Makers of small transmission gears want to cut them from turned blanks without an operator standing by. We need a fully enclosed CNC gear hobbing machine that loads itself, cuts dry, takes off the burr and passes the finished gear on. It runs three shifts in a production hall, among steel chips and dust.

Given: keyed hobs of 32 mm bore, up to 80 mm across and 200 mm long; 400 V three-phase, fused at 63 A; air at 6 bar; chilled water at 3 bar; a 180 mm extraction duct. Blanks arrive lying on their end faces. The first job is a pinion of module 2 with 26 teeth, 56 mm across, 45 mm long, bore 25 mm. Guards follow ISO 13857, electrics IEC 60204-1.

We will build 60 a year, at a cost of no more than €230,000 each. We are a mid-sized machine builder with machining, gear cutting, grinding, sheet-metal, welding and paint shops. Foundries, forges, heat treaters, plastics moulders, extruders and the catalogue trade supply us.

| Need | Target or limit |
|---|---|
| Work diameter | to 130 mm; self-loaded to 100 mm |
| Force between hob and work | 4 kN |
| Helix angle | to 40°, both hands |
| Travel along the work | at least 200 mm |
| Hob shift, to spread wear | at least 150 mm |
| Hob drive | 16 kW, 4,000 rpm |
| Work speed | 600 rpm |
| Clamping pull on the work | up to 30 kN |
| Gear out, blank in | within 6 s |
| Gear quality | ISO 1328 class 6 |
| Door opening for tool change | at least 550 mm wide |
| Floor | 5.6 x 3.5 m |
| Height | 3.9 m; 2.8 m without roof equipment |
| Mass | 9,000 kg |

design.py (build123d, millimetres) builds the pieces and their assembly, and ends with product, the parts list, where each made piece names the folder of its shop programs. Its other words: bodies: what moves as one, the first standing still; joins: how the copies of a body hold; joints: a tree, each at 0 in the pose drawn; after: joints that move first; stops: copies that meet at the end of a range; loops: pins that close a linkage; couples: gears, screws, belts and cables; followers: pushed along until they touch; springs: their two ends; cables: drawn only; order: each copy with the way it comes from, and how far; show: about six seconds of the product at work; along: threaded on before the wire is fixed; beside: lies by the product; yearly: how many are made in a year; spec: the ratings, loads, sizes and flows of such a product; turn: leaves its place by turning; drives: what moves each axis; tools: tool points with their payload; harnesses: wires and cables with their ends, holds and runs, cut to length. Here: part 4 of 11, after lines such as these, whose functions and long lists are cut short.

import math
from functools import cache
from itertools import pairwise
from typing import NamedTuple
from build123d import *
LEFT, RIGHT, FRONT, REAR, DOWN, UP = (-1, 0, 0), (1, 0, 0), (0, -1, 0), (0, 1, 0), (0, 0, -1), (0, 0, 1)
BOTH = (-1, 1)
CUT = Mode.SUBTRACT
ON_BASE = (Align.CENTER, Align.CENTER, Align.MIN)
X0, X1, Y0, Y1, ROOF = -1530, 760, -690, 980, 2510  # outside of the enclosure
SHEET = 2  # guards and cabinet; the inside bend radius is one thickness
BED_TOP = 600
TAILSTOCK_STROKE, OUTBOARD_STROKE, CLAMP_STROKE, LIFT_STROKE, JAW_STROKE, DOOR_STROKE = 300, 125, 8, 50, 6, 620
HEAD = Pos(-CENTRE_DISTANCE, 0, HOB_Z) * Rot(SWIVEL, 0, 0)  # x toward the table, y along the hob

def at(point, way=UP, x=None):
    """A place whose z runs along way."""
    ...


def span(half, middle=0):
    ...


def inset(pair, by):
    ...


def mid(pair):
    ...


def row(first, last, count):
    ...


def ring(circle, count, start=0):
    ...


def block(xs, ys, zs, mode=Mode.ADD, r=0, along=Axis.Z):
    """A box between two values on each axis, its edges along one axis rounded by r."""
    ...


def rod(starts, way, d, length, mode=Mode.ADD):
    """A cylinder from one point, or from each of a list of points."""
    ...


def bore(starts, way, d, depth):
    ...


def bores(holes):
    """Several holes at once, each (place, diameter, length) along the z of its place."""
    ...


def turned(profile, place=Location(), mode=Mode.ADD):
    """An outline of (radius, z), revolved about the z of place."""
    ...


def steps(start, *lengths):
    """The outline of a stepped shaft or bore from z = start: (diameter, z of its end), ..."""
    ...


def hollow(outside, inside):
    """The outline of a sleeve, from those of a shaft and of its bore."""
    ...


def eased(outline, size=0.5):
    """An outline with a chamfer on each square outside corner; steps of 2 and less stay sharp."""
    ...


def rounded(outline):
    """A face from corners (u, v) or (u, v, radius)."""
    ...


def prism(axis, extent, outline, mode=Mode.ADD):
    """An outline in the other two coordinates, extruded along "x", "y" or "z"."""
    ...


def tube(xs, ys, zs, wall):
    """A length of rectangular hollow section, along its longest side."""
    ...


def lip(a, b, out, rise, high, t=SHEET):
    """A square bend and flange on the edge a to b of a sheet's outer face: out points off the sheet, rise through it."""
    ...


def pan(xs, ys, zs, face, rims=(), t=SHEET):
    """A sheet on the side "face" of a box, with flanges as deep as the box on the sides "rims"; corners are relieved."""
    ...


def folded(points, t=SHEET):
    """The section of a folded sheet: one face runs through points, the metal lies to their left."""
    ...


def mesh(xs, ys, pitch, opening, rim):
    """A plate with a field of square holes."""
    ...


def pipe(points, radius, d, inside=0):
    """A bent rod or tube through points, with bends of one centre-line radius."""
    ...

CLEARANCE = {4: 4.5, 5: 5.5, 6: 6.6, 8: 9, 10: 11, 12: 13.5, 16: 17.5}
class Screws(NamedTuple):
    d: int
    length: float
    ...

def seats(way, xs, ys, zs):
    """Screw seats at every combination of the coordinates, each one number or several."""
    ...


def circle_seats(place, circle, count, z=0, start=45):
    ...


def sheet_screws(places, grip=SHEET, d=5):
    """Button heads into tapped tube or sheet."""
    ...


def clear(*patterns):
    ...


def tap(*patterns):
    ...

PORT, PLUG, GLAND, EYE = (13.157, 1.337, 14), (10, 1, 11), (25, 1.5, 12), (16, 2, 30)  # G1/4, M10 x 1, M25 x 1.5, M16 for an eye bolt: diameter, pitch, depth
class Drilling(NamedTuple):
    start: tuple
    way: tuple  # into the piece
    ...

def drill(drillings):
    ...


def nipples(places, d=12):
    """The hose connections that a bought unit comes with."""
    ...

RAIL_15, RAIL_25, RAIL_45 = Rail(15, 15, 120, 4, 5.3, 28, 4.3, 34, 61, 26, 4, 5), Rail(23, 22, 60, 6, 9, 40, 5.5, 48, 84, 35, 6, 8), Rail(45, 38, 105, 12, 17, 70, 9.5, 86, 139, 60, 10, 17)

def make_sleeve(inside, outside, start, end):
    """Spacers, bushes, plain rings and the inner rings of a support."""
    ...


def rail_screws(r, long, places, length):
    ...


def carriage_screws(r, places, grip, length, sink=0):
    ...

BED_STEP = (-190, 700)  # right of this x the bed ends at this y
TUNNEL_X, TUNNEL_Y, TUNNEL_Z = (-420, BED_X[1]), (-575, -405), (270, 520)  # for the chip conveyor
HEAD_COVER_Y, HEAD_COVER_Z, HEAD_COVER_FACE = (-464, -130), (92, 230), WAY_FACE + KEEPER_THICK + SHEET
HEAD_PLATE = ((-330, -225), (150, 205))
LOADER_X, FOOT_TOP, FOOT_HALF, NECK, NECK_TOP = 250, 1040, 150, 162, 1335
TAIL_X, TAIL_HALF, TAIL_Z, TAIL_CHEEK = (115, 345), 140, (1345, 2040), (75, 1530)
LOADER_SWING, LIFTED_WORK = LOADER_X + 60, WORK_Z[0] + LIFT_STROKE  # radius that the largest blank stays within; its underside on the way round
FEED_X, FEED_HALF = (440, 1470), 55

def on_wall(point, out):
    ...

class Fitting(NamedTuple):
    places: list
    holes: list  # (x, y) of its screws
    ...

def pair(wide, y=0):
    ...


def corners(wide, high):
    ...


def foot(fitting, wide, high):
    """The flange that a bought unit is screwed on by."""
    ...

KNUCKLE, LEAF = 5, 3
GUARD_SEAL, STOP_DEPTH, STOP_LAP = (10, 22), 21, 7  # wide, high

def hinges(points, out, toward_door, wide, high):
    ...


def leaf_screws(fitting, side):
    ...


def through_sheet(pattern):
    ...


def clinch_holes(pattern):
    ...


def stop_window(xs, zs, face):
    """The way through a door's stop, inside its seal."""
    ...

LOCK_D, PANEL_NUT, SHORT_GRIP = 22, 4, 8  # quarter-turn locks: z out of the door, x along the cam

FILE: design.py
@cache
def make_lock_cam(deep, long, reach):
    """Its cam is cranked where it has to catch nearer to the door than the lock is deep."""
    with BuildPart() as cam:
        turned(steps(-deep - 3, (14, 0), (7, 4)))
        block((-10, 22), span(9), (-deep - 3.05, -deep - 0.05))
        block((19, 22), span(9), (-deep - 3.05, -reach - 0.05))
        prism("x", (19, long), [(y, z - reach - 0.05) for y, z in ((-9, -3), (9, -3), (9, -2.2), (3, 0), (-3, 0), (-9, -2.2))])  # ramps draw the door onto its seal
    return cam.part


def lock_holes(places):
    with Locations(*places):
        Cylinder(LOCK_D / 2 + 0.25, 4 * SHEET, mode=CUT)


GROMMET_BORE, GROMMET_HOLE, GROMMET_RIM, GROMMET_LIP = 20, 25, 30, 2.5
TIE_BASE = (28, 7)  # square, high


@cache
def make_grommet():
    """The sheet lies below z = 0."""
    low = -SHEET - GROMMET_LIP
    with BuildPart() as grommet:
        turned(eased(hollow(steps(low, (GROMMET_RIM - 2, -SHEET), (GROMMET_HOLE, 0), (GROMMET_RIM, GROMMET_LIP)), steps(low, (GROMMET_BORE, GROMMET_LIP))), 1))
    return grommet.part


def grommet_holes(piece):
    bores([(place * Pos(0, 0, -SHEET), GROMMET_HOLE, SHEET) for owner, place in GROMMETS.values() if owner == piece])


@cache
def make_tie_base():
    square, high = TIE_BASE
    with BuildPart() as base:
        block(span(square / 2), span(square / 2), (0, 2), r=3)
        block(span(8), span(8), (2, high), r=2)
        for xs, ys in ((span(square), span(4)), (span(4), span(square))):
            block(xs, ys, (2, high - 2), CUT)
    return base.part


# ---------------------------------------------------------------- frame of the enclosure: welded tube

FRAME_X, FRAME_Y, FRAME_Z = inset((X0, X1), SHEET), inset((Y0, Y1), SHEET), (410, ROOF - SHEET)
TUBE, TUBE_NARROW, TUBE_WALL, POST_Z = 60, 40, 5, (FRAME_Z[0], FRAME_Z[1] - SHEET)
LEFT_POSTS, RIGHT_POSTS = (FRAME_X[0], FRAME_X[0] + TUBE_NARROW), (FRAME_X[1] - TUBE_NARROW, FRAME_X[1])
FRONT_POSTS, REAR_POSTS = (FRAME_Y[0], FRAME_Y[0] + TUBE), (FRAME_Y[1] - TUBE, FRAME_Y[1])
BETWEEN_X, BETWEEN_Y = inset(FRAME_X, TUBE_NARROW), inset(FRAME_Y, TUBE)
TOP_RAILS, LOW_RAILS, FRONT_SILL, REAR_SILL, DOOR_BEAM = (FRAME_Z[1] - TUBE_NARROW, FRAME_Z[1]), (BED_TOP, BED_TOP + TUBE), (880, 940), (435, 495), (2320, 2380)
MIDDLE_POST, BAY_POSTS, ROOF_BEAM = (165, 245), ((-885, -785), (75, 175)), (-490, -430)
FRAME_SCREWS = Screws(10, 25, TUBE_WALL, seats(UP, (mid(LEFT_POSTS), mid(RIGHT_POSTS)), (-560, -200, 200, 480), BED_TOP + TUBE_WALL), TUBE - TUBE_WALL)  # on the lower wall, through a hole in the upper
SILL_TIES = (-750, -200)
SILL_TIE_HOLES = [Drilling(start, way, 9, TUBE_WALL) for x in SILL_TIES for side in span(10) for start, way in (((x, REAR_POSTS[0], mid(REAR_SILL) + side), REAR), ((x, mid(REAR_POSTS) + side, REAR_SILL[0]), UP))]
FLANGE, FLANGE_SCREW, EDGE_SCREW = 30, 17, 46  # the long walls wrap round the frame; screw lines in their flanges and in the sheets next to them
WALL_LOW, SILL_Z, REAR_WALL_LOW = 952, (867, 950), 767


def end_screws(y, zs):
    return seats(LEFT, X0, y, zs) + seats(RIGHT, X1, y, zs)


FRONT_WALL_SCREWS = sheet_screws(end_screws(Y0 + FLANGE_SCREW, row(1000, 2200, 4)) + seats(UP, row(-1400, 630, 4), Y0 + FLANGE_SCREW, ROOF))
SILL_SCREWS = sheet_screws(end_screws(Y0 + FLANGE_SCREW, inset(SILL_Z, 20)))
LOWER_PANEL_SCREWS = sheet_screws(end_screws(Y0 + FLANGE_SCREW, (450, 820)))
REAR_WALL_SCREWS = sheet_screws(end_screws(Y1 - FLANGE_SCREW, row(900, 2230, 4)) + seats(UP, row(-1400, 630, 4), Y1 - FLANGE_SCREW, ROOF))
SIDE_LINES = inset((Y0, Y1), EDGE_SCREW)
LEFT_WALL_SCREWS, RIGHT_WALL_SCREWS = (sheet_screws(seats(way, x, SIDE_LINES, (470, 880, 1720, 2200)) + seats(way, x, (-120, 400), (mid(LOW_RAILS), mid(TOP_RAILS)))) for way, x in ((LEFT, X0), (RIGHT, X1)))
ROOF_SCREWS = sheet_screws(seats(UP, (-1450, -640, 680), SIDE_LINES, ROOF) + seats(UP, (mid(LEFT_POSTS), mid(ROOF_BEAM), mid(RIGHT_POSTS)), mid(FRAME_Y), ROOF))
SKIRT_SCREWS = sheet_screws(seats(REAR, (-1440, -700, 0, 515), Y1, mid(REAR_SILL) - 15))
CENTRE_X, CENTRE_Z = (-815, 105), (890, 2485)
CENTRE_SCREWS = sheet_screws(seats(REAR, inset(CENTRE_X, 12), Y1, (930, 1450, 1950, 2440)))
BAY_BACK, BAY_Z = 730, (790, TOP_RAILS[0])
BAYS = {"air": (BAY_POSTS[1][1], RIGHT_POSTS[0]), "oil": (LEFT_POSTS[1], BAY_POSTS[0][0])}
AIR_BAY_SCREWS, OIL_BAY_SCREWS = (sheet_screws(seats(RIGHT, xs[0] + SHEET, mid(REAR_POSTS), (960, 2400)) + seats(LEFT, xs[1] - SHEET, mid(REAR_POSTS), (960, 2400))) for xs in BAYS.values())
PARTITION_X = MIDDLE_POST[1]
PARTITION_SCREWS = sheet_screws(seats(RIGHT, PARTITION_X + SHEET, -645, row(1020, 2420, 4)))
REAR_PARTITION_SCREWS = sheet_screws(seats(FRONT, PARTITION_X - 18, BAY_BACK - SHEET, row(860, 2420, 4)))


def frame_member(xs, ys, zs, *patterns):
    with BuildPart() as member:
        tube(xs, ys, zs, TUBE_WALL)
        if zs == LOW_RAILS:
            clear(FRAME_SCREWS)
        tap(*patterns)
    return member.part


def make_front_left_post():
    return frame_member(LEFT_POSTS, FRONT_POSTS, POST_Z, FRONT_WALL_SCREWS, SILL_SCREWS, LOWER_PANEL_SCREWS, LEFT_WALL_SCREWS)


def make_front_right_post():
    return frame_member(RIGHT_POSTS, FRONT_POSTS, POST_Z, FRONT_WALL_SCREWS, SILL_SCREWS, LOWER_PANEL_SCREWS, RIGHT_WALL_SCREWS, LOADING_SCREWS)


def make_rear_left_post():
    return frame_member(LEFT_POSTS, REAR_POSTS, POST_Z, REAR_WALL_SCREWS, LEFT_WALL_SCREWS, OIL_BAY_SCREWS)


def make_rear_right_post():
    return frame_member(RIGHT_POSTS, REAR_POSTS, POST_Z, REAR_WALL_SCREWS, RIGHT_WALL_SCREWS, AIR_BAY_SCREWS, LOADING_SCREWS)


def make_front_top_rail():
    return frame_member(BETWEEN_X, FRONT_POSTS, TOP_RAILS, FRONT_WALL_SCREWS, ROOF_SCREWS)


def make_rear_top_rail():
    return frame_member(BETWEEN_X, REAR_POSTS, TOP_RAILS, REAR_WALL_SCREWS, ROOF_SCREWS)


def make_left_top_rail():
    return frame_member(LEFT_POSTS, BETWEEN_Y, TOP_RAILS, LEFT_WALL_SCREWS, ROOF_SCREWS)


def make_right_top_rail():
    return frame_member(RIGHT_POSTS, BETWEEN_Y, TOP_RAILS, RIGHT_WALL_SCREWS, ROOF_SCREWS)


def make_left_low_rail():
    return frame_member(LEFT_POSTS, BETWEEN_Y, LOW_RAILS, LEFT_WALL_SCREWS)


def make_right_low_rail():
    return frame_member(RIGHT_POSTS, BETWEEN_Y, LOW_RAILS, RIGHT_WALL_SCREWS)


def make_roof_beam():
    return frame_member(ROOF_BEAM, BETWEEN_Y, TOP_RAILS, ROOF_SCREWS, STAND_FEET.screws())


def make_front_sill():
    return frame_member(BETWEEN_X, FRONT_POSTS, FRONT_SILL, FRONT_LOCK.screws(), DOOR_GUIDE_SCREWS, DOOR_BUFFER_SCREWS)


def make_rear_sill():
    with BuildPart() as sill:
        add(frame_member(BETWEEN_X, REAR_POSTS, REAR_SILL, SKIRT_SCREWS, leaf_screws(FLAP_HINGES, -1)))
        drill(SILL_TIE_HOLES)
    return sill.part


def make_middle_post():
    return frame_member(MIDDLE_POST, FRONT_POSTS, (FRONT_SILL[1], TOP_RAILS[0]), PARTITION_SCREWS, BOLT_SWITCH.screws(), BOLT_KEEPER.screws())


def make_door_beam():
    return frame_member((BETWEEN_X[0], MIDDLE_POST[0]), FRONT_POSTS, DOOR_BEAM, DOOR_RAIL_SCREWS)


def make_oil_bay_post():
    return frame_member(BAY_POSTS[0], REAR_POSTS, (REAR_SILL[1], TOP_RAILS[0]), OIL_BAY_SCREWS, CENTRE_SCREWS)


def make_air_bay_post():
    return frame_member(BAY_POSTS[1], REAR_POSTS, (REAR_SILL[1], TOP_RAILS[0]), AIR_BAY_SCREWS, CENTRE_SCREWS, REAR_LOCK.screws())


# ---------------------------------------------------------------- front: wall, sliding door, service door

OPENING_X, OPENING_Z, REVEAL = (-580, 160), (1010, 2275), 20
DOOR_X, DOOR_Y, DOOR_Z = (-610, MIDDLE_POST[0]), (Y0 + REVEAL + 2, -626), (960, DOOR_BEAM[0] - RAIL_15.top)
WINDOW_X, WINDOW_Z, PANE, PANE_LAP = (-520, 65), (1066, 2198), 8, 20
DOOR_RAIL_LONG, DOOR_RAIL_Y = 1320, -646
DOOR_RAIL = at((-530, DOOR_RAIL_Y, DOOR_BEAM[0]), DOWN)
DOOR_CARRIAGES = [at((x, DOOR_RAIL_Y, DOOR_BEAM[0]), DOWN) for x in (-520, 75)]
DOOR_RAIL_SCREWS = rail_screws(RAIL_15, DOOR_RAIL_LONG, [DOOR_RAIL], 16)
DOOR_SCREWS = carriage_screws(RAIL_15, DOOR_CARRIAGES, SHEET, 6)
HANDLE_X, HANDLE_Y, HANDLE_Z, HANDLE_D, HANDLE_POSTS = 134, -730, (990, 2002), 28, (1085, 1905)
POST_LONG = DOOR_Y[0] - HANDLE_Y  # to the handle's axis
HANDLE_SCREWS = Screws(8, 70, SHEET + POST_LONG - HANDLE_D / 2, seats(REAR, HANDLE_X, DOOR_Y[0] + SHEET, HANDLE_POSTS))
TONGUE_SCREWS = sheet_screws(seats(DOWN, HANDLE_X, HANDLE_Y, HANDLE_Z[0] - 3), 3)
DOOR_GUIDE_SCREWS = Screws(5, 20, 12, seats(UP, row(-1100, 100, 3), -660, FRONT_SILL[1] + 12), button=True)
DOOR_BUFFER_X = DOOR_X[0] - DOOR_STROKE
DOOR_BUFFER_SCREWS = Screws(6, 40, 32, seats(UP, DOOR_BUFFER_X - 20, (-665, -645), FRONT_SILL[1] + 32), 40)
SERVICE_X, SERVICE_Z, DOOR_GAP = (232, 655), (982, 2275), 3
SERVICE_SEAL_X, WIPER_SEAL = (MIDDLE_POST[1] + 2, SERVICE_X[1] - 22), (3, 0.4)  # the sliding door's seal: thick, and how far the door presses it back
SERVICE_HINGE = (50, 62)
SERVICE_HINGES = hinges([(SERVICE_X[1] + DOOR_GAP / 2, Y0, z) for z in (1247, 2018)], FRONT, LEFT, *SERVICE_HINGE)
SERVICE_LOCKS = [on_wall((x, Y0, 1935), FRONT) for x in (282, 605)]
BOLT_TRAVEL, LOW_BOLT_Z, TOP_BOLT_Z, TOP_BOLT_OUT = 35, 1100, 2258, 14
BOLT_KEEPER = Fitting([on_wall((208, Y0, LOW_BOLT_Z), FRONT)], [(0, -27), (0, 27)])
LOW_BOLT = Fitting([on_wall((300, Y0, LOW_BOLT_Z), FRONT)], corners(80, 54))
TOP_BOLT = Fitting([on_wall((347, Y0, TOP_BOLT_Z), FRONT)], pair(70, -24))
BOLT_SWITCH = Fitting([on_wall((190, Y0, 2320), FRONT)], [(-12, 40), (12, 40)], 20)
STRIKER = Fitting([on_wall((262, Y0, 2168), FRONT)], [(8, -14), (8, 14)], 14)
STRIKER_TONGUE = (4, 8)
FRONT_LOCK = Fitting([on_wall((215, Y0, 890), FRONT)], pair(80, 12), 20)
VENT_X, VENT_Z = (-25, 475), (265, 575)
VENT_SCREWS = sheet_screws(seats(FRONT, inset(VENT_X, 12), Y0 - SHEET, inset(VENT_Z, 12)))
LOWER_STEP = (-160, 300, 230)  # x of the step in the lower edge, and the heights left and right of it
LOWER_LOCKS = [on_wall((x, Y0, z), FRONT) for x, z in ((-835, 810), (-835, 483), (-600, 483))]
LOWER_CATCHES = Fitting([on_wall(p, FRONT) for p in ((198, Y0, 612), (688, Y0, 690))], pair(44))
AIR_OUTLET = on_wall((-615, Y0, 800), FRONT)
FRONT_PLATE = on_wall((340, Y0, 910), FRONT)

def make_front_wall():
    with BuildPart() as wall:
        pan((X0, X1), (Y0, Y0 + FLANGE), (WALL_LOW, ROOF), FRONT, (LEFT, RIGHT, UP))
        block(OPENING_X, span(5, Y0), OPENING_Z, CUT, SHEET, Axis.Y)
        block(inset(SERVICE_X, -DOOR_GAP), span(5, Y0), inset(SERVICE_Z, -DOOR_GAP), CUT)
        clear(FRONT_WALL_SCREWS, through_sheet(leaf_screws(SERVICE_HINGES, -1)))
        tap(BOLT_SWITCH.screws(), BOLT_KEEPER.screws())
    return wall.part


def make_door_reveal():
    """Welded on edge behind three sides of the door's opening."""
    (left, right), (low, top) = OPENING_X, OPENING_Z
    with BuildPart() as reveal:
        prism("y", (Y0 + SHEET, Y0 + REVEAL), folded([(right, low), (left, low), (left, top), (right, top)]))
    return reveal.part


def make_sliding_door_seal():
    """Stands round the reveal and wipes the door's face."""
    thick, pressed = WIPER_SEAL
    xs, ys, zs = (OPENING_X[0] - SHEET, OPENING_X[1] + 1), (Y0 + SHEET, DOOR_Y[0] + pressed), inset(OPENING_Z, -SHEET)
    with BuildPart() as seal:
        block(inset(xs, -thick), ys, inset(zs, -thick), r=thick + 1, along=Axis.Y)
        block(xs, ys, zs, CUT, 1, Axis.Y)
        chamfer(seal.faces().sort_by(Axis.Y)[-1].outer_wire().edges(), thick - 1)
    return seal.part


def make_service_door_stop():
    """A frame, welded behind the front wall; its open side meets the middle post."""
    with BuildPart() as stop:
        pan((MIDDLE_POST[1] + 0.5, SERVICE_X[1] + STOP_LAP), (Y0 + SHEET, Y0 + STOP_DEPTH + SHEET), inset(SERVICE_Z, -STOP_LAP), REAR, (RIGHT, UP, DOWN))
        stop_window(SERVICE_SEAL_X, SERVICE_Z, Y0)
    return stop.part


def make_sill_cover():
    with BuildPart() as cover:
        pan((X0, X1), (Y0, Y0 + FLANGE), SILL_Z, FRONT, (LEFT, RIGHT))
        clear(SILL_SCREWS)
        tap(FRONT_LOCK.screws())
    return cover.part


def make_lower_panel():
    step, left_low, right_low = LOWER_STEP
    with BuildPart() as panel:
        pan((X0, X1), (Y0, Y0 + FLANGE), (right_low, SILL_Z[0] - 2), FRONT, (LEFT, RIGHT))
        block((X0, step), (Y0, Y0 + FLANGE), (right_low, left_low), CUT)
        block(inset(VENT_X, 24), span(5, Y0), inset(VENT_Z, 24), CUT, 6, Axis.Y)
        bore([(x, Y0, 770) for x in (-55, 30, 565, 650)], REAR, 18, SHEET)
        lock_holes([*LOWER_LOCKS, AIR_OUTLET])
        grommet_holes("Lower panel")
        clear(LOWER_PANEL_SCREWS)
        tap(VENT_SCREWS, LOWER_CATCHES.screws())
    return panel.part


def make_vent_cover():
    with BuildPart() as cover:
        prism("y", (Y0 - SHEET, Y0), mesh(VENT_X, VENT_Z, 13, 8, 22))
        clear(VENT_SCREWS)
    return cover.part


@cache
def make_catch():
    with BuildPart() as catch:
        foot(LOWER_CATCHES, 66, 66)
        rod((-33, 20, 6), RIGHT, 12, 66)
    return catch.part


def make_sliding_door():
    with BuildPart() as door:
        pan(DOOR_X, DOOR_Y, DOOR_Z, FRONT, (LEFT, RIGHT, UP, DOWN))
        block(WINDOW_X, span(5, DOOR_Y[0]), WINDOW_Z, CUT, 4, Axis.Y)
        clear(DOOR_SCREWS, HANDLE_SCREWS)
    return door.part


def make_pane(xs, y, zs):
    with BuildPart() as pane:
        block(inset(xs, -PANE_LAP), (y, y + PANE), inset(zs, -PANE_LAP), r=5, along=Axis.Y)
    return pane.part


def make_door_handle():
    with BuildPart() as handle:
        rod((HANDLE_X, HANDLE_Y, HANDLE_Z[0]), UP, HANDLE_D, HANDLE_Z[1] - HANDLE_Z[0])
        tap(HANDLE_SCREWS, TONGUE_SCREWS)
    return handle.part


@cache
def make_handle_post():
    """Stands on the door at z = 0; the handle lies in its saddle."""
    with BuildPart() as post:
        add(make_sleeve(CLEARANCE[HANDLE_SCREWS.d], 24, 0, POST_LONG - 9))
        bore((0, -HANDLE_D, POST_LONG), REAR, HANDLE_D, 2 * HANDLE_D)
    return post.part


def make_door_tongue():
    low = HANDLE_Z[0]
    with BuildPart() as tongue:
        prism("y", span(9, HANDLE_Y), folded([(HANDLE_X + 12, low), (HANDLE_X - 16, low), (HANDLE_X - 16, 930), (HANDLE_X + 46, 930)], 3))
        clear(TONGUE_SCREWS)
    return tongue.part


DOOR_GUIDE_X = (DOOR_BUFFER_X + 5, DOOR_X[1] - 5)
DOOR_GUIDE = [(y + s * out, z) for s, y in zip(BOTH, DOOR_Y) for out, z in ((10, FRONT_SILL[1]), (10, DOOR_Z[0] + 8), (0.5, DOOR_Z[0] + 8), (0.5, FRONT_SILL[1] + DOOR_GUIDE_SCREWS.grip))[::-s]]


def make_door_guide():
    """A stock guide channel: the door's lower edge runs between its two ribs."""
    with BuildPart() as guide:
        prism("x", DOOR_GUIDE_X, DOOR_GUIDE)
        clear(DOOR_GUIDE_SCREWS)
    return guide.part


def make_door_buffer():
    with BuildPart() as buffer:
        block((DOOR_BUFFER_X - 40, DOOR_BUFFER_X), (-678, -632), (FRONT_SILL[1], FRONT_SILL[1] + 60), r=4)
        clear(DOOR_BUFFER_SCREWS)
    return buffer.part


def make_service_door():
    lap = MIDDLE_POST[1] + 6  # its free edge shuts on the post
    with BuildPart() as door:
        pan((lap, SERVICE_X[1]), (Y0, Y0 + REVEAL), SERVICE_Z, FRONT, (RIGHT, UP, DOWN))
        block((SERVICE_X[0], lap), (Y0, Y0 + SHEET), inset(SERVICE_Z, 2 * SHEET))
        lock_holes(SERVICE_LOCKS)
        clear(through_sheet(leaf_screws(SERVICE_HINGES, 1)))
        tap(LOW_BOLT.screws(), TOP_BOLT.screws(), STRIKER.screws())
    return door.part


def saddle(x):
    block(span(12, x), span(36), (0, 3))
    block(span(12, x), span(16), (0, 14))
    block(span(12, x), span(12.7), (3, 10.4), CUT)


def make_bolt_keeper():
    with BuildPart() as keeper:
        saddle(0)
        clear(BOLT_KEEPER.own())
    return keeper.part


def make_low_bolt_guide():
    with BuildPart() as guide:
        for x in span(40):
            saddle(x)
        block(span(40), span(12), (0, 3))
        clear(LOW_BOLT.own())
    return guide.part


def make_low_bolt():
    with BuildPart() as bolt:
        prism("y", span(12.5), [(-100, 3.2), (125, 3.2), (165, 28), (162, 33), (123, 10.2), (-100, 10.2)])
        block((-28, 28 - BOLT_TRAVEL), span(6), (10, 14))  # stop between the saddles
    return bolt.part


def make_top_bolt_guide():
    with BuildPart() as guide:
        block(span(52), (-32, 15), (0, 3))
        block(span(52), span(15), (0, 28))
        bore((-52, 0, TOP_BOLT_OUT), RIGHT, 12.2, 104)
        block(span(25), span(9.2), (4, 24), CUT)
        clear(TOP_BOLT.own())
    return guide.part


def make_top_bolt():
    """Its tip works the switch; it is drawn back by the hook."""
    out = TOP_BOLT_OUT
    with BuildPart() as bolt:
        pipe([(-150, 0, out), (93, 0, out), (93, -265, out), (183, -265, out), (183, -232, out)], 14, 12)
        rod((-25, 0, out), RIGHT, 18, 50 - BOLT_TRAVEL)
    return bolt.part


def make_bolt_switch():
    with BuildPart() as switch:
        block(span(20), (-42, 55), (0, 20), r=4)
        block(span(20), (-42, 28), (0, 38), r=4)
        block(span(17), (-76, -42), (0, 34), r=3)
        bore((0, TOP_BOLT_Z - 2320, TOP_BOLT_OUT), RIGHT, 13, 20)
        rod((0, 50, 14), REAR, 26, 21)
        bore((0, 71, 14), FRONT, 20, 12)  # M20 cable entry
        clear(BOLT_SWITCH.own())
    return switch.part


def make_switch_lid():
    with BuildPart() as lid:
        block(span(14), (-25, 22), (38, 39.5), r=3)
    return lid.part


def make_striker():
    with BuildPart() as striker:
        prism("z", (0, 14), [(-30, -23), (-12, -28), (24, -28), (24, 28), (-12, 28), (-30, 23)])
        block((-105, -20), span(23), STRIKER_TONGUE)
        clear(STRIKER.own())
    return striker.part


@cache
def make_guard_lock():
    with BuildPart() as lock:
        block(span(55), span(55), (0, 52), r=10)
        block((-55, -28), (37.5, 45.5), (29, 51), CUT)  # for the tongue of a sliding door
        block((18, 28), (35, 55), (20, 52), CUT)  # and of a hinged one
        with Locations(*[Pos(x, y, FRONT_LOCK.grip) for x, y in FRONT_LOCK.holes]):
            Cylinder(6, 40, align=ON_BASE, mode=CUT)
        rod((0, -15, 52), UP, 50, 1)
        rod((10, -55, 26), FRONT, 26, 16)
        bore((10, -71, 26), REAR, 20, 12)  # M20 cable entry
        clear(FRONT_LOCK.own())
    return lock.part


@cache
def make_plug():
    with BuildPart() as plug:
        turned([(0, -10), (10, -10), (10, 0), (12, 0), (12, 40), (6, 70), (0, 70)])
    return plug.part


PLUGS = [FRONT_LOCK.places[0] * at((10, -71, 26), FRONT), BOLT_SWITCH.places[0] * at((0, 71, 14), REAR)]

# ---------------------------------------------------------------- rear: wall, door, flap and service bays

REAR_DOOR_X, REAR_DOOR_Z = (-702, -8), (972, 2288)
REAR_WINDOW_X, REAR_WINDOW_Z = (-565, -145), (1295, 1712)
REAR_HINGE, FLAP_HINGE = (40, 80), (56, 66)
REAR_HINGES = hinges([(REAR_DOOR_X[0] - DOOR_GAP / 2, Y1, z) for z in (1155, 2095)], REAR, RIGHT, *REAR_HINGE)
REAR_DOOR_LOCK = at((-62, Y1, 1520), REAR, RIGHT)
REAR_HANDLE = Fitting([on_wall((-80, Y1, 1312), REAR)], [(0, -72), (0, 72)], 8)
REAR_LOCK = Fitting([on_wall((58, Y1, 1705), REAR)], pair(80, 12), 20)
REAR_TONGUE = Fitting([on_wall((-50, Y1, 1780), REAR)], pair(36))
CHART = (on_wall((-352, Y1, 1115), REAR), 525, 220)
FLAP_Z, LEG_X = (502, REAR_WALL_LOW - 2), 495
FLAP_HINGES = hinges([(x, Y1, FLAP_Z[0] - 1) for x in (-1210, 325)], REAR, UP, *FLAP_HINGE)
FLAP_LOCKS = [at((x, Y1, 715), REAR, UP) for x in (-1440, -443, 567)]
REAR_CAM, REAR_SEAL_X = 66, (REAR_DOOR_X[0] + 20, -90)
FLAP_SWING, FLAP_LIP, STAY_LUG, STAY_BAR, STAY_PIN, STAY_THREAD = 135, 18, (24, 5), (20, 3), (8, 5), 6  # lug and bar: wide, thick
FLAP_LIPS = [(-1385, -895), (-765, -498), (-388, 65), (185, 512)]  # between the posts and the locks' cams
FLAP_AXIS = Axis((FLAP_HINGES.places[0] * Pos(0, 0, KNUCKLE)).position, LEFT)
STAY_PINS = [Vector(BAY_POSTS[0][1] + STAY_LUG[1] + x, y, z) for x, y, z in ((0.5, Y1 - 20, 580), (0, Y1 - 30, 640))]  # on the flap and on the post
STAY_WAY = Vector(0, *tuple(STAY_PINS[1] - STAY_PINS[0])[1:])
PLUGS.append(REAR_LOCK.places[0] * at((10, -71, 26), FRONT))
BAY_FACE = BAY_BACK + SHEET
in_bay = lambda x, z: on_wall((x, BAY_FACE, z), REAR)
FIELD_MODULES = Fitting([in_bay(520, 2285), in_bay(-1270, 2130)], pair(330))
VALVE_TERMINAL = Fitting([in_bay(360, 1580)], [(0, -132), (0, 132)])
DISTRIBUTORS = Fitting([in_bay(610, 1485), in_bay(-1290, 1020), in_bay(-1050, 960)], pair(168))
TERMINAL_BOXES = Fitting([in_bay(615, 1700), in_bay(615, 1330)], [(0, -108), (0, 108)])
REGULATORS = Fitting([in_bay(x, 1040) for x in (283, 374, 465, 590, 665)], pair(56, -10))
VALVE_ROWS = Fitting([in_bay(-1290, z) for z in (1400, 1530, 1660)], pair(130))
VALVE_PORTS = [*[at((-55, y, 35), LEFT) for y in span(25)], *[at((0, y, 0), DOWN) for y in span(27)]]  # P and T; A and B go through the wall
DISTRIBUTOR_PORTS = [*[at((x, 0, 40)) for x in row(-60, 60, 6)], *[at((x, 0, 0), DOWN) for x in span(36)]]  # two galleries, each with three ports in front and one behind
TERMINAL_PORTS = [*[at((-62, y, 22), LEFT) for y in row(-100, 100, 6)], *[at((0, y, 0), DOWN) for y in row(-84, 84, 8)]]  # its pressure zones, and its outlets
REGULATOR_PORTS = [at((29, 14, z), REAR) for z in (56, 22)]
BOX_SOCKETS, RACK_VALVE_SOCKET = [at((-25, y, 0), DOWN) for y in span(50)], at((-36, 0, 0), DOWN)  # through the wall behind
LOADER_SOCKETS = [at((25, y, 0), DOWN) for y in row(-75, 75, 6)]  # behind terminal box 2
BAY_TIES = {"head low": (-1150, 1900), "head top": (-1000, 2280), "slide": (-940, 2280), "table": (-1200, 850), "column": (-1400, 1150), "motors top": (-1455, 2020), "motors low": (-1455, 920),
            "rear lock": (272, 1780), "front lock": (680, 1100), "bolt switch": (680, 2050), "loader": (530, 1110), "switches": (-1060, 1750)}
CROSS_TIES = [(-1240, 2400), (-1000, 2400), (290, 2420)]  # for the cables that run through both bays
HOSE_RAILS, CABLE_RAILS, HOSE_RAIL_D, HOSE_RAIL_Z = (-380, -60), (100, 690), 16, TOP_RAILS[0] + 15
PARTITION_TIES = {"nozzle rear": (400, 2100), "nozzle front": (-320, 2100), "loader": (-200, 1950)}
WORK_LIGHT, LIGHT_SOCKET = Fitting([on_wall((PARTITION_X, -480, 2000), LEFT)], [(0, -210), (0, 210)]), at((0, 160, 0), DOWN)
AIR_SHELVES, OIL_SHELF, SHELF_RIM = (930, 1960), 1830, BAY_FACE + 120
SHELF_TIES = {kind: row(*inset(xs, 45), 4) for kind, xs in BAYS.items()}
AIR_SHELF_SCREWS, OIL_SHELF_SCREWS = (sheet_screws(seats(REAR, inset(BAYS[k], 80), BAY_FACE + SHEET, [z + 20 for z in zs])) for k, zs in (("air", AIR_SHELVES), ("oil", [OIL_SHELF])))
JUNCTION_BOX = Fitting([on_wall((380, BED_STEP[1], 150), REAR)], pair(135), 4)
JUNCTION_SCREWS = JUNCTION_BOX.screws()


def make_rear_wall():
    with BuildPart() as wall:
        pan((X0, X1), (Y1 - FLANGE, Y1), (REAR_WALL_LOW, ROOF), REAR, (LEFT, RIGHT, UP))
        for xs in BAYS.values():
            block(xs, span(5, Y1), BAY_Z, CUT)
        block(inset(CENTRE_X, -2), span(5, Y1), inset(CENTRE_Z, -2), CUT)
        clear(REAR_WALL_SCREWS)
    return wall.part


def make_centre_panel():
    with BuildPart() as panel:
        block(CENTRE_X, (Y1 - SHEET, Y1), CENTRE_Z)
        block(inset(REAR_DOOR_X, -DOOR_GAP), span(5, Y1), inset(REAR_DOOR_Z, -DOOR_GAP), CUT)
        clear(CENTRE_SCREWS, through_sheet(leaf_screws(REAR_HINGES, -1)))
        tap(REAR_LOCK.screws())
    return panel.part


def make_rear_door_stop():
    """A frame, welded behind the centre panel; on one side it also covers the lock's cam."""
    with BuildPart() as stop:
        pan((REAR_DOOR_X[0] - STOP_LAP, REAR_DOOR_X[1] + 20), (Y1 - STOP_DEPTH - SHEET, Y1 - SHEET), inset(REAR_DOOR_Z, -STOP_LAP), FRONT, (LEFT, RIGHT, UP, DOWN))
        stop_window(REAR_SEAL_X, REAR_DOOR_Z, Y1)
    return stop.part


def make_rear_door():
    lap = REAR_DOOR_X[1] - 18
    with BuildPart() as door:
        pan((REAR_DOOR_X[0], lap), (Y1 - REVEAL, Y1), REAR_DOOR_Z, REAR, (LEFT, UP, DOWN))
        block((lap, REAR_DOOR_X[1]), (Y1 - SHEET, Y1), inset(REAR_DOOR_Z, 2 * SHEET))
        block(REAR_WINDOW_X, span(5, Y1), REAR_WINDOW_Z, CUT, 4, Axis.Y)
        lock_holes([REAR_DOOR_LOCK])
        clear(through_sheet(leaf_screws(REAR_HINGES, 1)))
        tap(REAR_HANDLE.screws(), REAR_TONGUE.screws())
    return door.part


def make_bow_handle():
    with BuildPart() as handle:
        block(span(11), span(84), (0, 45), r=8, along=Axis.X)
        block(span(11), span(58), (-10, 30), CUT, 8, Axis.X)
        bore([(x, y, REAR_HANDLE.grip) for x, y in REAR_HANDLE.holes], UP, 11, 40)
        clear(REAR_HANDLE.own())
    return handle.part


def make_rear_tongue():
    with BuildPart() as tongue:
        foot(REAR_TONGUE, 64, 26)
        block((-110, -26), span(10), (1, 6))
        block(span(5, -85), span(10), (6, 48))
        block(span(2, -85), (-38, 10), (24, 48))  # its blade
    return tongue.part


def make_rear_flap():
    top = FLAP_Z[1] - 2 * SHEET
    with BuildPart() as flap:
        block((X0 + 2, X1 - 2), (Y1 - SHEET, Y1), FLAP_Z)
        for xs in FLAP_LIPS:
            block(inset(xs, -SHEET), span(5, Y1), (top, FLAP_Z[1]), CUT)
            lip((xs[0], Y1, top), (xs[1], Y1, top), UP, FRONT, FLAP_LIP)
        lock_holes(FLAP_LOCKS)
        clinch_holes(leaf_screws(FLAP_HINGES, 1))
    return flap.part


@cache
def make_stay_lug():
    """Its pin stands on z = 0."""
    wide, thick = STAY_LUG
    reach = Y1 - SHEET - STAY_PINS[0].Y
    with BuildPart() as lug:
        prism("z", (-thick, 0), rounded([(reach, -wide / 2), (reach, wide / 2), (-wide / 2, wide / 2, 8), (-wide / 2, -wide / 2, 8)]))
        bore((0, 0, 0), DOWN, STAY_THREAD, thick)
    return lug.part


@cache
def make_stay_pin():
    d, long = STAY_PIN
    with BuildPart() as pin:
        turned(eased(steps(0.5 - STAY_LUG[1], (STAY_THREAD, 0), (d, long), (13, long + 4))))
        prism("z", (long + 1, long + 4), ring(4 / math.cos(math.pi / 6), 6), CUT)
    return pin.part


def make_flap_stay():
    """Its eye is on the flap's pin; the slot, along x, ends on the post's pin when the flap is open."""
    (wide, thick), hole = STAY_BAR, STAY_PIN[0] + 0.3
    opened = STAY_PINS[1] - Vector(Vertex(*STAY_PINS[0]).rotate(FLAP_AXIS, FLAP_SWING))
    slot = (STAY_WAY.length - 3, math.hypot(opened.Y, opened.Z) - 0.15)
    with BuildPart() as stay:
        with BuildSketch(Plane.XY.offset(0.5)):
            SlotCenterPoint((slot[1] / 2, 0), (slot[1], 0), wide)
            SlotCenterPoint((mid(slot), 0), (slot[1], 0), hole, mode=CUT)
            Circle(hole / 2, mode=CUT)
        extrude(amount=thick)
    return stay.part


def make_rear_skirt():
    with BuildPart() as skirt:
        prism("y", (Y1 - SHEET, Y1), [(X0, FLAP_Z[0] - 2), (X0, FRAME_Z[0]), (LEG_X, FRAME_Z[0]), (LEG_X, 5), (X1, 5), (X1, FLAP_Z[0] - 2)])
        clear(SKIRT_SCREWS)
        tap(leaf_screws(FLAP_HINGES, -1))
    return skirt.part


def rear_ports(fitting, ports):
    """The holes of a wall for the hose connections behind a unit."""
    bores([(place * port * Pos(0, 0, -1), 20, 2 * SHEET) for place in fitting.places for port in ports if port.position.Z == 0])


@cache
def make_hose_rail():
    with BuildPart() as rail:
        rod((0, BETWEEN_Y[0], 0), REAR, HOSE_RAIL_D, BETWEEN_Y[1] - BETWEEN_Y[0])
    return rail.part


@cache
def make_cable_rail():
    with BuildPart() as rail:
        rod((BETWEEN_X[0], 0, 0), RIGHT, HOSE_RAIL_D, ROOF_BEAM[0] - BETWEEN_X[0])
    return rail.part


def bay(kind, own_screws, *patterns):
    with BuildPart() as box:
        pan(BAYS[kind], (BAY_BACK, FRAME_Y[1]), BAY_Z, FRONT, (LEFT, RIGHT, UP, DOWN))
        bore([(mid(BAYS[kind]) + x, 850, z) for x in span(150) for z in (BAY_Z[0], BAY_Z[1] - SHEET)], UP, 80, SHEET)  # for cables and hoses
        for fitting, ports in ((VALVE_ROWS, VALVE_PORTS), (DISTRIBUTORS, DISTRIBUTOR_PORTS), (VALVE_TERMINAL, TERMINAL_PORTS), (TERMINAL_BOXES, BOX_SOCKETS)):
            rear_ports(fitting, ports)
        rear_ports(TERMINAL_BOXES._replace(places=TERMINAL_BOXES.places[1:]), LOADER_SOCKETS)
        grommet_holes(f"{kind.capitalize()} bay")
        bore([(x + side, BAY_BACK, z) for x, z in BAY_TIES.values() for side in span(10)] + [(x, BAY_BACK, z + side) for x, z in CROSS_TIES for side in span(10)], REAR, 9, SHEET)  # for cable ties
        clear(own_screws)
        tap(FIELD_MODULES.screws(), DISTRIBUTORS.screws(), *patterns)
    return box.part


def make_air_bay():
    return bay("air", AIR_BAY_SCREWS, VALVE_TERMINAL.screws(), TERMINAL_BOXES.screws(), REGULATORS.screws(), AIR_SHELF_SCREWS, REAR_PARTITION_SCREWS)


def make_oil_bay():
    return bay("oil", OIL_BAY_SCREWS, VALVE_ROWS.screws(), OIL_SHELF_SCREWS)


def bay_shelf(kind, z, screws):
    with BuildPart() as shelf:
        pan(inset(BAYS[kind], 8), (BAY_FACE, SHELF_RIM), (z, z + 35), DOWN, (FRONT, REAR))
        clear(screws)
        bore([(x, SHELF_RIM, z + 20) for x in inset(BAYS[kind], 80)], FRONT, 12, SHEET)  # for the key
        bore([(x + side, SHELF_RIM, z + 20) for x in SHELF_TIES[kind] for side in span(10)], FRONT, 9, SHEET)  # for cable ties
    return shelf.part


@cache
def make_air_shelf():
    return bay_shelf("air", AIR_SHELVES[0], AIR_SHELF_SCREWS)


def make_oil_shelf():
    return bay_shelf("oil", OIL_SHELF, OIL_SHELF_SCREWS)


@cache
def make_field_module():
    with BuildPart() as module:
        foot(FIELD_MODULES, 350, 130)
        for x in row(-125, 125, 6):
            block(span(24, x), span(65), (0, 55), r=4)
        rod([(x + u, y, 55) for x in row(-125, 125, 6) for u in span(11) for y in (-42, -14, 14, 42)], UP, 14, 12)
    return module.part


def make_valve_terminal():
    with BuildPart() as terminal:
        foot(VALVE_TERMINAL, 120, 285)
        block(span(62), span(120), (0, 40), r=4)
        for y in row(-96, 96, 9):
            block(span(55), span(10.5, y), (40, 85))
        nipples(TERMINAL_PORTS, 10)
    return terminal.part


@cache
def make_distributor():
    with BuildPart() as distributor:
        foot(DISTRIBUTORS, 186, 50)
        block(span(76), span(25), (0, 40), r=4)
        nipples(DISTRIBUTOR_PORTS)
    return distributor.part


@cache
def make_terminal_box():
    with BuildPart() as box:
        foot(TERMINAL_BOXES, 60, 236)
        block(span(56), span(98), (0, 60), r=6)
        bore([(x, y, 60) for x, y in corners(92, 176)], DOWN, 8, 4)
    return box.part


@cache
def make_regulator():
    with BuildPart() as regulator:
        foot(REGULATORS, 70, 44)
        block(span(21), span(22), (0, 70), r=5)
        rod((0, 22, 45), REAR, 34, 55)
        rod((0, -22, 45), FRONT, 30, 45)
        block((0, 37), (0, 14), (14, 64), r=2)  # elbow fittings
        bore((0, 0, 70), DOWN, PORT[0], 10)
        nipples(REGULATOR_PORTS, 10)
    return regulator.part


@cache
def make_gauge():
    with BuildPart() as gauge:
        turned([(0, 62), (PORT[0] / 2, 62), (PORT[0] / 2, 70), (8, 70), (8, 76), (24, 78), (24, 98), (21, 98), (21, 96), (0, 96)])
    return gauge.part


@cache
def make_valve_row():
    """Two NG6 valves on a manifold; a cartridge in its side sets their pressure."""
    with BuildPart() as valves:
        foot(VALVE_ROWS, 150, 110)
        block(span(55), span(55), (0, 70), r=3)
        for y in span(27):
            block(span(38), span(23, y), (70, 150), r=3)
            rod((-115, y, 122), RIGHT, 42, 230)
        turned(steps(0, (22, 22), (10, 38)), at((55, 30, 40), RIGHT))
        nipples(VALVE_PORTS)
    return valves.part


def make_work_light():
    with BuildPart() as light:
        foot(WORK_LIGHT, 44, 440)
        prism("y", span(200), rounded([(-22, 0), (22, 0), (22, 30, 14), (-22, 30, 14)]))
    return light.part


def make_junction_box():
    with BuildPart() as box:
        foot(JUNCTION_BOX, 155, 60)
        block(span(58), span(58), (0, 80), r=10)
    return box.part


# ---------------------------------------------------------------- sides, roof and partitions

SIDE_Y = inset((Y0, Y1), FLANGE + 1)
WIREWAY_X, WIREWAY_Z = (X0 - 245, X0), (2275, ROOF - 45)
WIREWAY_TIES, WIREWAY_LANES, CABLE_ENTRIES = (-560, -160, 380), row(*inset(WIREWAY_X, 45), 5), ((-40, 190), (540, 700))
SAFE_REACH = 850  # ISO 13857, from the conveyor's opening in the loading guard to the loader
GUARD_END, LOADING_Y, LOADING_Z = LOADER_X + LOADER_SWING + SAFE_REACH, inset((Y0, Y1), 66), (955, 1620)
LOADING_SCREWS = sheet_screws(seats(RIGHT, X1 + SHEET, SIDE_LINES, (1020, 1560)), 2 * SHEET)
DUST = Pos(-635, -483, 0) * Rot(0, 0, 18)  # frame of the dust box and its ducts, which stand askew
BOX_X, BOX_Y, STAND_TUBE, STAND_Z, BOX_TOP = span(190), span(110), 30, (2920, 2950), 3455
DUCT_Z, INLET_D, DUCT_D, BRANCH_D, HOSE_D, DUCT_FOOT_X, HOSE_FOOT_X = 3345, 180, 130, 100, 80, 490, 1035
BRANCH, BRANCH_LONG = Pos(480, 0, DUCT_Z - 5) * Rot(0, 76, 0), 320
BOX_SCREWS = Screws(6, 40, STAND_TUBE, seats(DOWN, inset(BOX_X, 70), inset(BOX_Y, STAND_TUBE / 2), STAND_Z[0]), frame=DUST)
OUTLET = at((BOX_X[0], 0, DUCT_Z), LEFT)
OUTLET_SCREWS = Screws(5, 10, 3, circle_seats(OUTLET, INLET_D + 22, 3, 3, 90), button=True, frame=DUST)
STAND_FEET = Fitting([DUST * Pos(x, 0, ROOF) * Rot(0, 0, 90) for x in BOX_X], pair(110), 6)
DUCT_FLANGES = [Fitting([DUST * Pos(x, 0, ROOF)], ring(d + 32, 3, 0)) for x, d in ((DUCT_FOOT_X, DUCT_D), (HOSE_FOOT_X, HOSE_D))]
NOZZLE_STUD, NOZZLE_PORTS = Fitting([on_wall((PARTITION_X, -320, 1138), LEFT)], [(0, -22), (0, 22)]), [at((0, 0, 0), DOWN)]
WORK_PLATES = [(on_wall((165, -TAIL_HALF, 1615), FRONT), 100, 105), (HEAD * on_wall((HEAD_COVER_FACE, mid(HEAD_PLATE[0]), mid(HEAD_PLATE[1])), RIGHT), 105, 55)]


def make_left_wall():
    with BuildPart() as wall:
        block((X0, X0 + SHEET), SIDE_Y, (FRAME_Z[0], FRAME_Z[1]))
        for ys in CABLE_ENTRIES:
            block(span(5, X0), ys, inset(WIREWAY_Z, 25), CUT, 20, Axis.X)
        bore([OIL_ENTRY, LUBE_ENTRY], RIGHT, 50, SHEET)
        clear(LEFT_WALL_SCREWS)
        tap(RACK_SCREWS, WIREWAY_SCREWS)
    return wall.part


def make_right_wall():
    with BuildPart() as wall:
        block((X1 - SHEET, X1), SIDE_Y, (FRAME_Z[0], FRAME_Z[1]))
        block(span(5, X1), span(FEED_HALF + 35), (FOOT_TOP - 5, 1200), CUT, 10, Axis.X)
        block(span(5, X1), TUNNEL_Y, (FRAME_Z[0], TUNNEL_Z[1]), CUT)
        clear(RIGHT_WALL_SCREWS, LOADING_SCREWS)
    return wall.part


def make_roof():
    with BuildPart() as roof:
        block((X0, X1), SIDE_Y, (ROOF - SHEET, ROOF))
        for flange in DUCT_FLANGES:
            bore(flange.places[0].position, DOWN, HOSE_D - 4, SHEET)
        grommet_holes("Roof")
        clear(ROOF_SCREWS)
        tap(*(f.screws() for f in (*DUCT_FLANGES, STAND_FEET)))
    return roof.part


def partition_edge(side):
    """Round the table, the column's foot, the loader's swing and the column."""
    swing = [(290, LIFTED_WORK - 4), *((LOADER_SWING + 5, z) for z in (LIFTED_WORK - 4, 1330))]
    return [(side * y, z) for y, z in ((255, BED_TOP + 2), (255, 740), (153, 740), (153, FOOT_TOP - 5), (290, FOOT_TOP - 5), *swing, (TAIL_HALF + 3, TAIL_Z[0] + 2), (TAIL_HALF + 3, TOP_RAILS[0] - 2))]


def partition_tie_holes():
    bore([(PARTITION_X, y + side, z) for y, z in PARTITION_TIES.values() for side in span(8)], RIGHT, 7, SHEET)


def make_front_partition():
    inner = FRONT_POSTS[1] + 2
    with BuildPart() as partition:
        prism("x", (PARTITION_X, PARTITION_X + SHEET), [*partition_edge(-1), (-660, TOP_RAILS[0] - 2), (-660, 990), (inner + 12, 990), (inner + 12, BED_TOP + 2)])
        rear_ports(NOZZLE_STUD, NOZZLE_PORTS)
        partition_tie_holes()
        grommet_holes("Front partition")
        rear_ports(WORK_LIGHT, [LIGHT_SOCKET])
        tap(WORK_LIGHT.screws())
        clear(PARTITION_SCREWS)
        tap(NOZZLE_STUD.screws())
    return partition.part


def make_rear_partition():
    edge, top = BAY_BACK - 2 * SHEET, TOP_RAILS[0] - 2
    with BuildPart() as partition:
        prism("x", (PARTITION_X, PARTITION_X + SHEET), [*partition_edge(1), (edge, top), (edge, BED_TOP + 2)])
        lip((PARTITION_X + SHEET, edge, BAY_Z[0] + 10), (PARTITION_X + SHEET, edge, top), REAR, LEFT, 36)
        bore(PARTITION_ENTRY, RIGHT, 50, SHEET)
        partition_tie_holes()
        clear(REAR_PARTITION_SCREWS)
    return partition.part


def make_air_nozzle():
    """Blows the fixture clean; on its swivel clamp."""
    with BuildPart() as nozzle:
        foot(NOZZLE_STUD, 24, 62)
        rod((0, 0, 0), UP, 16, 60)
        block(span(14), span(16), (48, 76), r=4)
        pipe([(200, 45, 22), (60, 8, 56), (-60, 3, 68), (-150, 12, 110), (-225, 4, 155)], 80, 12)
        nipples(NOZZLE_PORTS, 10)
    return nozzle.part


def make_loading_guard():
    near, far = LOADING_Y
    with BuildPart() as guard:
        prism("z", LOADING_Z, folded([(X1, far + 34), (X1, far), (GUARD_END, far), (GUARD_END, near), (X1, near), (X1, near - 34)]))
        block(span(5, GUARD_END), span(FEED_HALF + 35), (FOOT_TOP - 5, 1200), CUT, 10, Axis.X)
        clear(LOADING_SCREWS)
    return guard.part


@cache
def make_loading_lid():
    """One closes the guard above, one below."""
    with BuildPart() as lid:
        block((X1 + 6, GUARD_END + SHEET), inset(LOADING_Y, -SHEET), (LOADING_Z[1], LOADING_Z[1] + SHEET))
    return lid.part


WIREWAY_Y = (Y0 - 4, Y1 - 70)
WIREWAY_SCREWS = sheet_screws(seats(LEFT, X0 - SHEET, (-500, 0, 400, 800), WIREWAY_Z[0] - 15))
WIREWAY_LID_SCREWS = sheet_screws(seats(UP, WIREWAY_X[0] + FLANGE_SCREW, row(*inset(WIREWAY_Y, 80), 3), ROOF))


def make_wireway():
    (out, wall), (low, top) = WIREWAY_X, WIREWAY_Z
    with BuildPart() as way:
        prism("y", WIREWAY_Y, folded([(wall, low - 65), (wall, low + SHEET), (out + SHEET, low + SHEET), (out + SHEET, ROOF - 2 * SHEET), (out + FLANGE, ROOF - 2 * SHEET)]))
        bore([(x + side, y, low) for x in WIREWAY_LANES for y in WIREWAY_TIES for side in span(10)], UP, 9, SHEET)  # for cable ties
        grommet_holes("Wireway")
        clear(WIREWAY_SCREWS)
        tap(WIREWAY_LID_SCREWS)
    return way.part


def make_wireway_lid():
    out, inner = WIREWAY_X[0], WIREWAY_X[1] - 6
    with BuildPart() as lid:
        prism("y", WIREWAY_Y, folded([(out, ROOF - SHEET), (inner, ROOF - SHEET), (inner, ROOF - 20)]))
        clear(WIREWAY_LID_SCREWS)
    return lid.part


def make_wireway_end():
    with BuildPart() as end:
        block((WIREWAY_X[0], WIREWAY_X[1] - 4), (WIREWAY_Y[1], WIREWAY_Y[1] + SHEET), (WIREWAY_Z[0], ROOF), r=4, along=Axis.Y)
    return end.part


@cache
def make_square_tube(side, start, end):
    with BuildPart() as length:
        tube(span(side / 2), span(side / 2), (start, end), 2 if side < 60 else 4)
    return length.part


@cache
def make_stand_foot():
    with BuildPart() as plate:
        foot(STAND_FEET, 140, 50)
    return plate.part


@cache
def make_stand_rail():
    with BuildPart() as rail:
        tube(inset(BOX_X, -STAND_TUBE / 2), (BOX_Y[0], BOX_Y[0] + STAND_TUBE), STAND_Z, 2)
        clear(BOX_SCREWS)
    return rail.part


def make_drop_box():
    low = STAND_Z[1]
    with BuildPart() as box:
        block(BOX_X, BOX_Y, (low, BOX_TOP), r=4)
        block((BOX_X[1], BOX_X[1] + 12), inset(BOX_Y, 25), (low + 25, DUCT_Z - 130), r=4, along=Axis.X)  # drawer
        block(inset(BOX_X, 1.5), inset(BOX_Y, 1.5), (low + 2, BOX_TOP - 1.5), CUT)
        rod([(s.position.X, s.position.Y, low) for s in BOX_SCREWS.seats], UP, 14, 16)
        add(OUTLET * make_sleeve(INLET_D, INLET_D + 34, -8, 0))
        bore((BOX_X[0], 0, DUCT_Z), RIGHT, INLET_D, BOX_X[1] - BOX_X[0])
        tap(BOX_SCREWS, OUTLET_SCREWS)
    return box.part


def collar(start, way, d):
    add(at(start, way) * make_sleeve(d - 1, d + 8, 0, 8))


def duct_flange(k, x, d):
    add(Pos(x, 0, ROOF) * make_sleeve(d - 2, d + 54, 0, 3))
    clear(DUCT_FLANGES[k]._replace(places=[Pos(x, 0, ROOF)]).screws())


def make_main_duct():
    """From the roof in an S-bend to the box, with a branch for the hose."""
    neck, out, level = 400, 725, 2995
    path = [(neck, 0, DUCT_Z), (neck + 55, 0, DUCT_Z), (out, 0, 3205), (out, 0, level), (DUCT_FOOT_X, 0, level), (DUCT_FOOT_X, 0, ROOF + 3)]
    reducer = [(INLET_D / 2, BOX_X[1] - 1.5), (INLET_D / 2, 330), (DUCT_D / 2, neck)]
    with BuildPart(mode=Mode.PRIVATE) as passage:
        pipe(path, 95, DUCT_D - 2)
    with BuildPart() as duct:
        pipe(path, 95, DUCT_D)
        turned(steps(0, (BRANCH_D, BRANCH_LONG)), BRANCH)
        turned(steps(0, (BRANCH_D - 2, BRANCH_LONG)), BRANCH, CUT)
        add(passage.part, mode=CUT)
        turned(reducer + [(r - 1, z) for r, z in reducer[::-1]], at((0, 0, DUCT_Z), RIGHT))
        for point, way, d in (((BOX_X[1] + 15, 0, DUCT_Z), RIGHT, INLET_D), ((300, 0, DUCT_Z), RIGHT, INLET_D), ((out, 0, 3110), UP, DUCT_D), ((604, 0, level), RIGHT, DUCT_D), ((DUCT_FOOT_X, 0, 2860), UP, DUCT_D)):
            collar(point, way, d)
        duct_flange(0, DUCT_FOOT_X, DUCT_D)
    return duct.part


def make_suction_hose():
    start, lead = (tuple((BRANCH * Pos(0, 0, BRANCH_LONG + z)).position) for z in (0, 130))
    with BuildPart() as suction:
        add(BRANCH * make_sleeve(HOSE_D - 4, BRANCH_D - 2, BRANCH_LONG - 20, BRANCH_LONG))
        pipe([start, lead, (HOSE_FOOT_X, 0, 3180), (HOSE_FOOT_X, 0, ROOF + 3)], 130, HOSE_D, HOSE_D - 4)
        duct_flange(1, HOSE_FOOT_X, HOSE_D)
    return suction.part

def make_outlet_elbow():
    """The plant's extraction goes on from here."""
    x, reach = BOX_X[0] - 215, 600
    with BuildPart() as elbow:
        pipe([(BOX_X[0], 0, DUCT_Z), (x, 0, DUCT_Z), (x, reach, DUCT_Z)], 130, INLET_D, INLET_D - 2)
        collar((BOX_X[0] - 70, 0, DUCT_Z), RIGHT, INLET_D)
        collar((x, reach - 20, DUCT_Z), REAR, INLET_D)
        add(OUTLET * make_sleeve(INLET_D - 1, INLET_D + 38, 0, OUTLET_SCREWS.grip))
        clear(OUTLET_SCREWS)
    return elbow.part


# ---------------------------------------------------------------- rack and hydraulic unit

RACK_X, RACK_Y, RACK_Z, RACK_SHELVES = (X0 - 550, X0), (610, SIDE_Y[1] - 25), (210, 1845), (210, 650, 1180)
RACK_SCREWS = sheet_screws(seats(LEFT, X0 - SHEET, (680, 860), (520, 1700)))
SHELF_HIGH = 28
RACK_TIES = {"pumps": (-1640, 1815), "valve": (-1660, 1450)}
LUBE_PUMP = Fitting([at((-1720, 780, RACK_SHELVES[2] + SHELF_HIGH))], pair(250))
OIL_FILTER = Fitting([at((-1960, 800, RACK_SHELVES[2] + SHELF_HIGH))], pair(120))
RACK_VALVES = Fitting([on_wall((-1780, RACK_Y[0] + SHEET, 1020), REAR) * Rot(0, 0, 180)], VALVE_ROWS.holes)
PACK_X, PACK_Y, PACK_DECK, PACK_LEG = (-3260, -2490), (660, 1170), (260, 300), 80
PACK_LEGS = [(x, y) for x in (-3140, -2580) for y in inset(PACK_Y, 60)]
PACK_FOOT, FOOT_PLATE, ANCHOR_HOLE = 130, 6, 12
PACK_FEET = [Pos(x, y, 0) * Rot(0, 0, a) for (x, y), a in zip(PACK_LEGS, (180, 90, 270, 0))]
PACK_ANCHOR = (PACK_FOOT / 2 - 15, PACK_FOOT / 2 - 15, FOOT_PLATE)
TANK_X, TANK_Y, TANK_TOP = (-3160, -2560), (740, 1120), 790
PACK_SCREWS = Screws(8, 20, 6, seats(UP, inset(TANK_X, 110), inset(TANK_Y, -18), PACK_DECK[1] + 6))
PIPE_Z, PIPE_Y = 1800, (790, 850)
FILTER_PORTS = [at((-66, y - OIL_FILTER.places[0].position.Y, PIPE_Z - RACK_SHELVES[2] - SHELF_HIGH - 20), DOWN) for y in PIPE_Y]
LUBE_PORTS = [at((x, -50, 270)) for x in (42, 64, 86)]
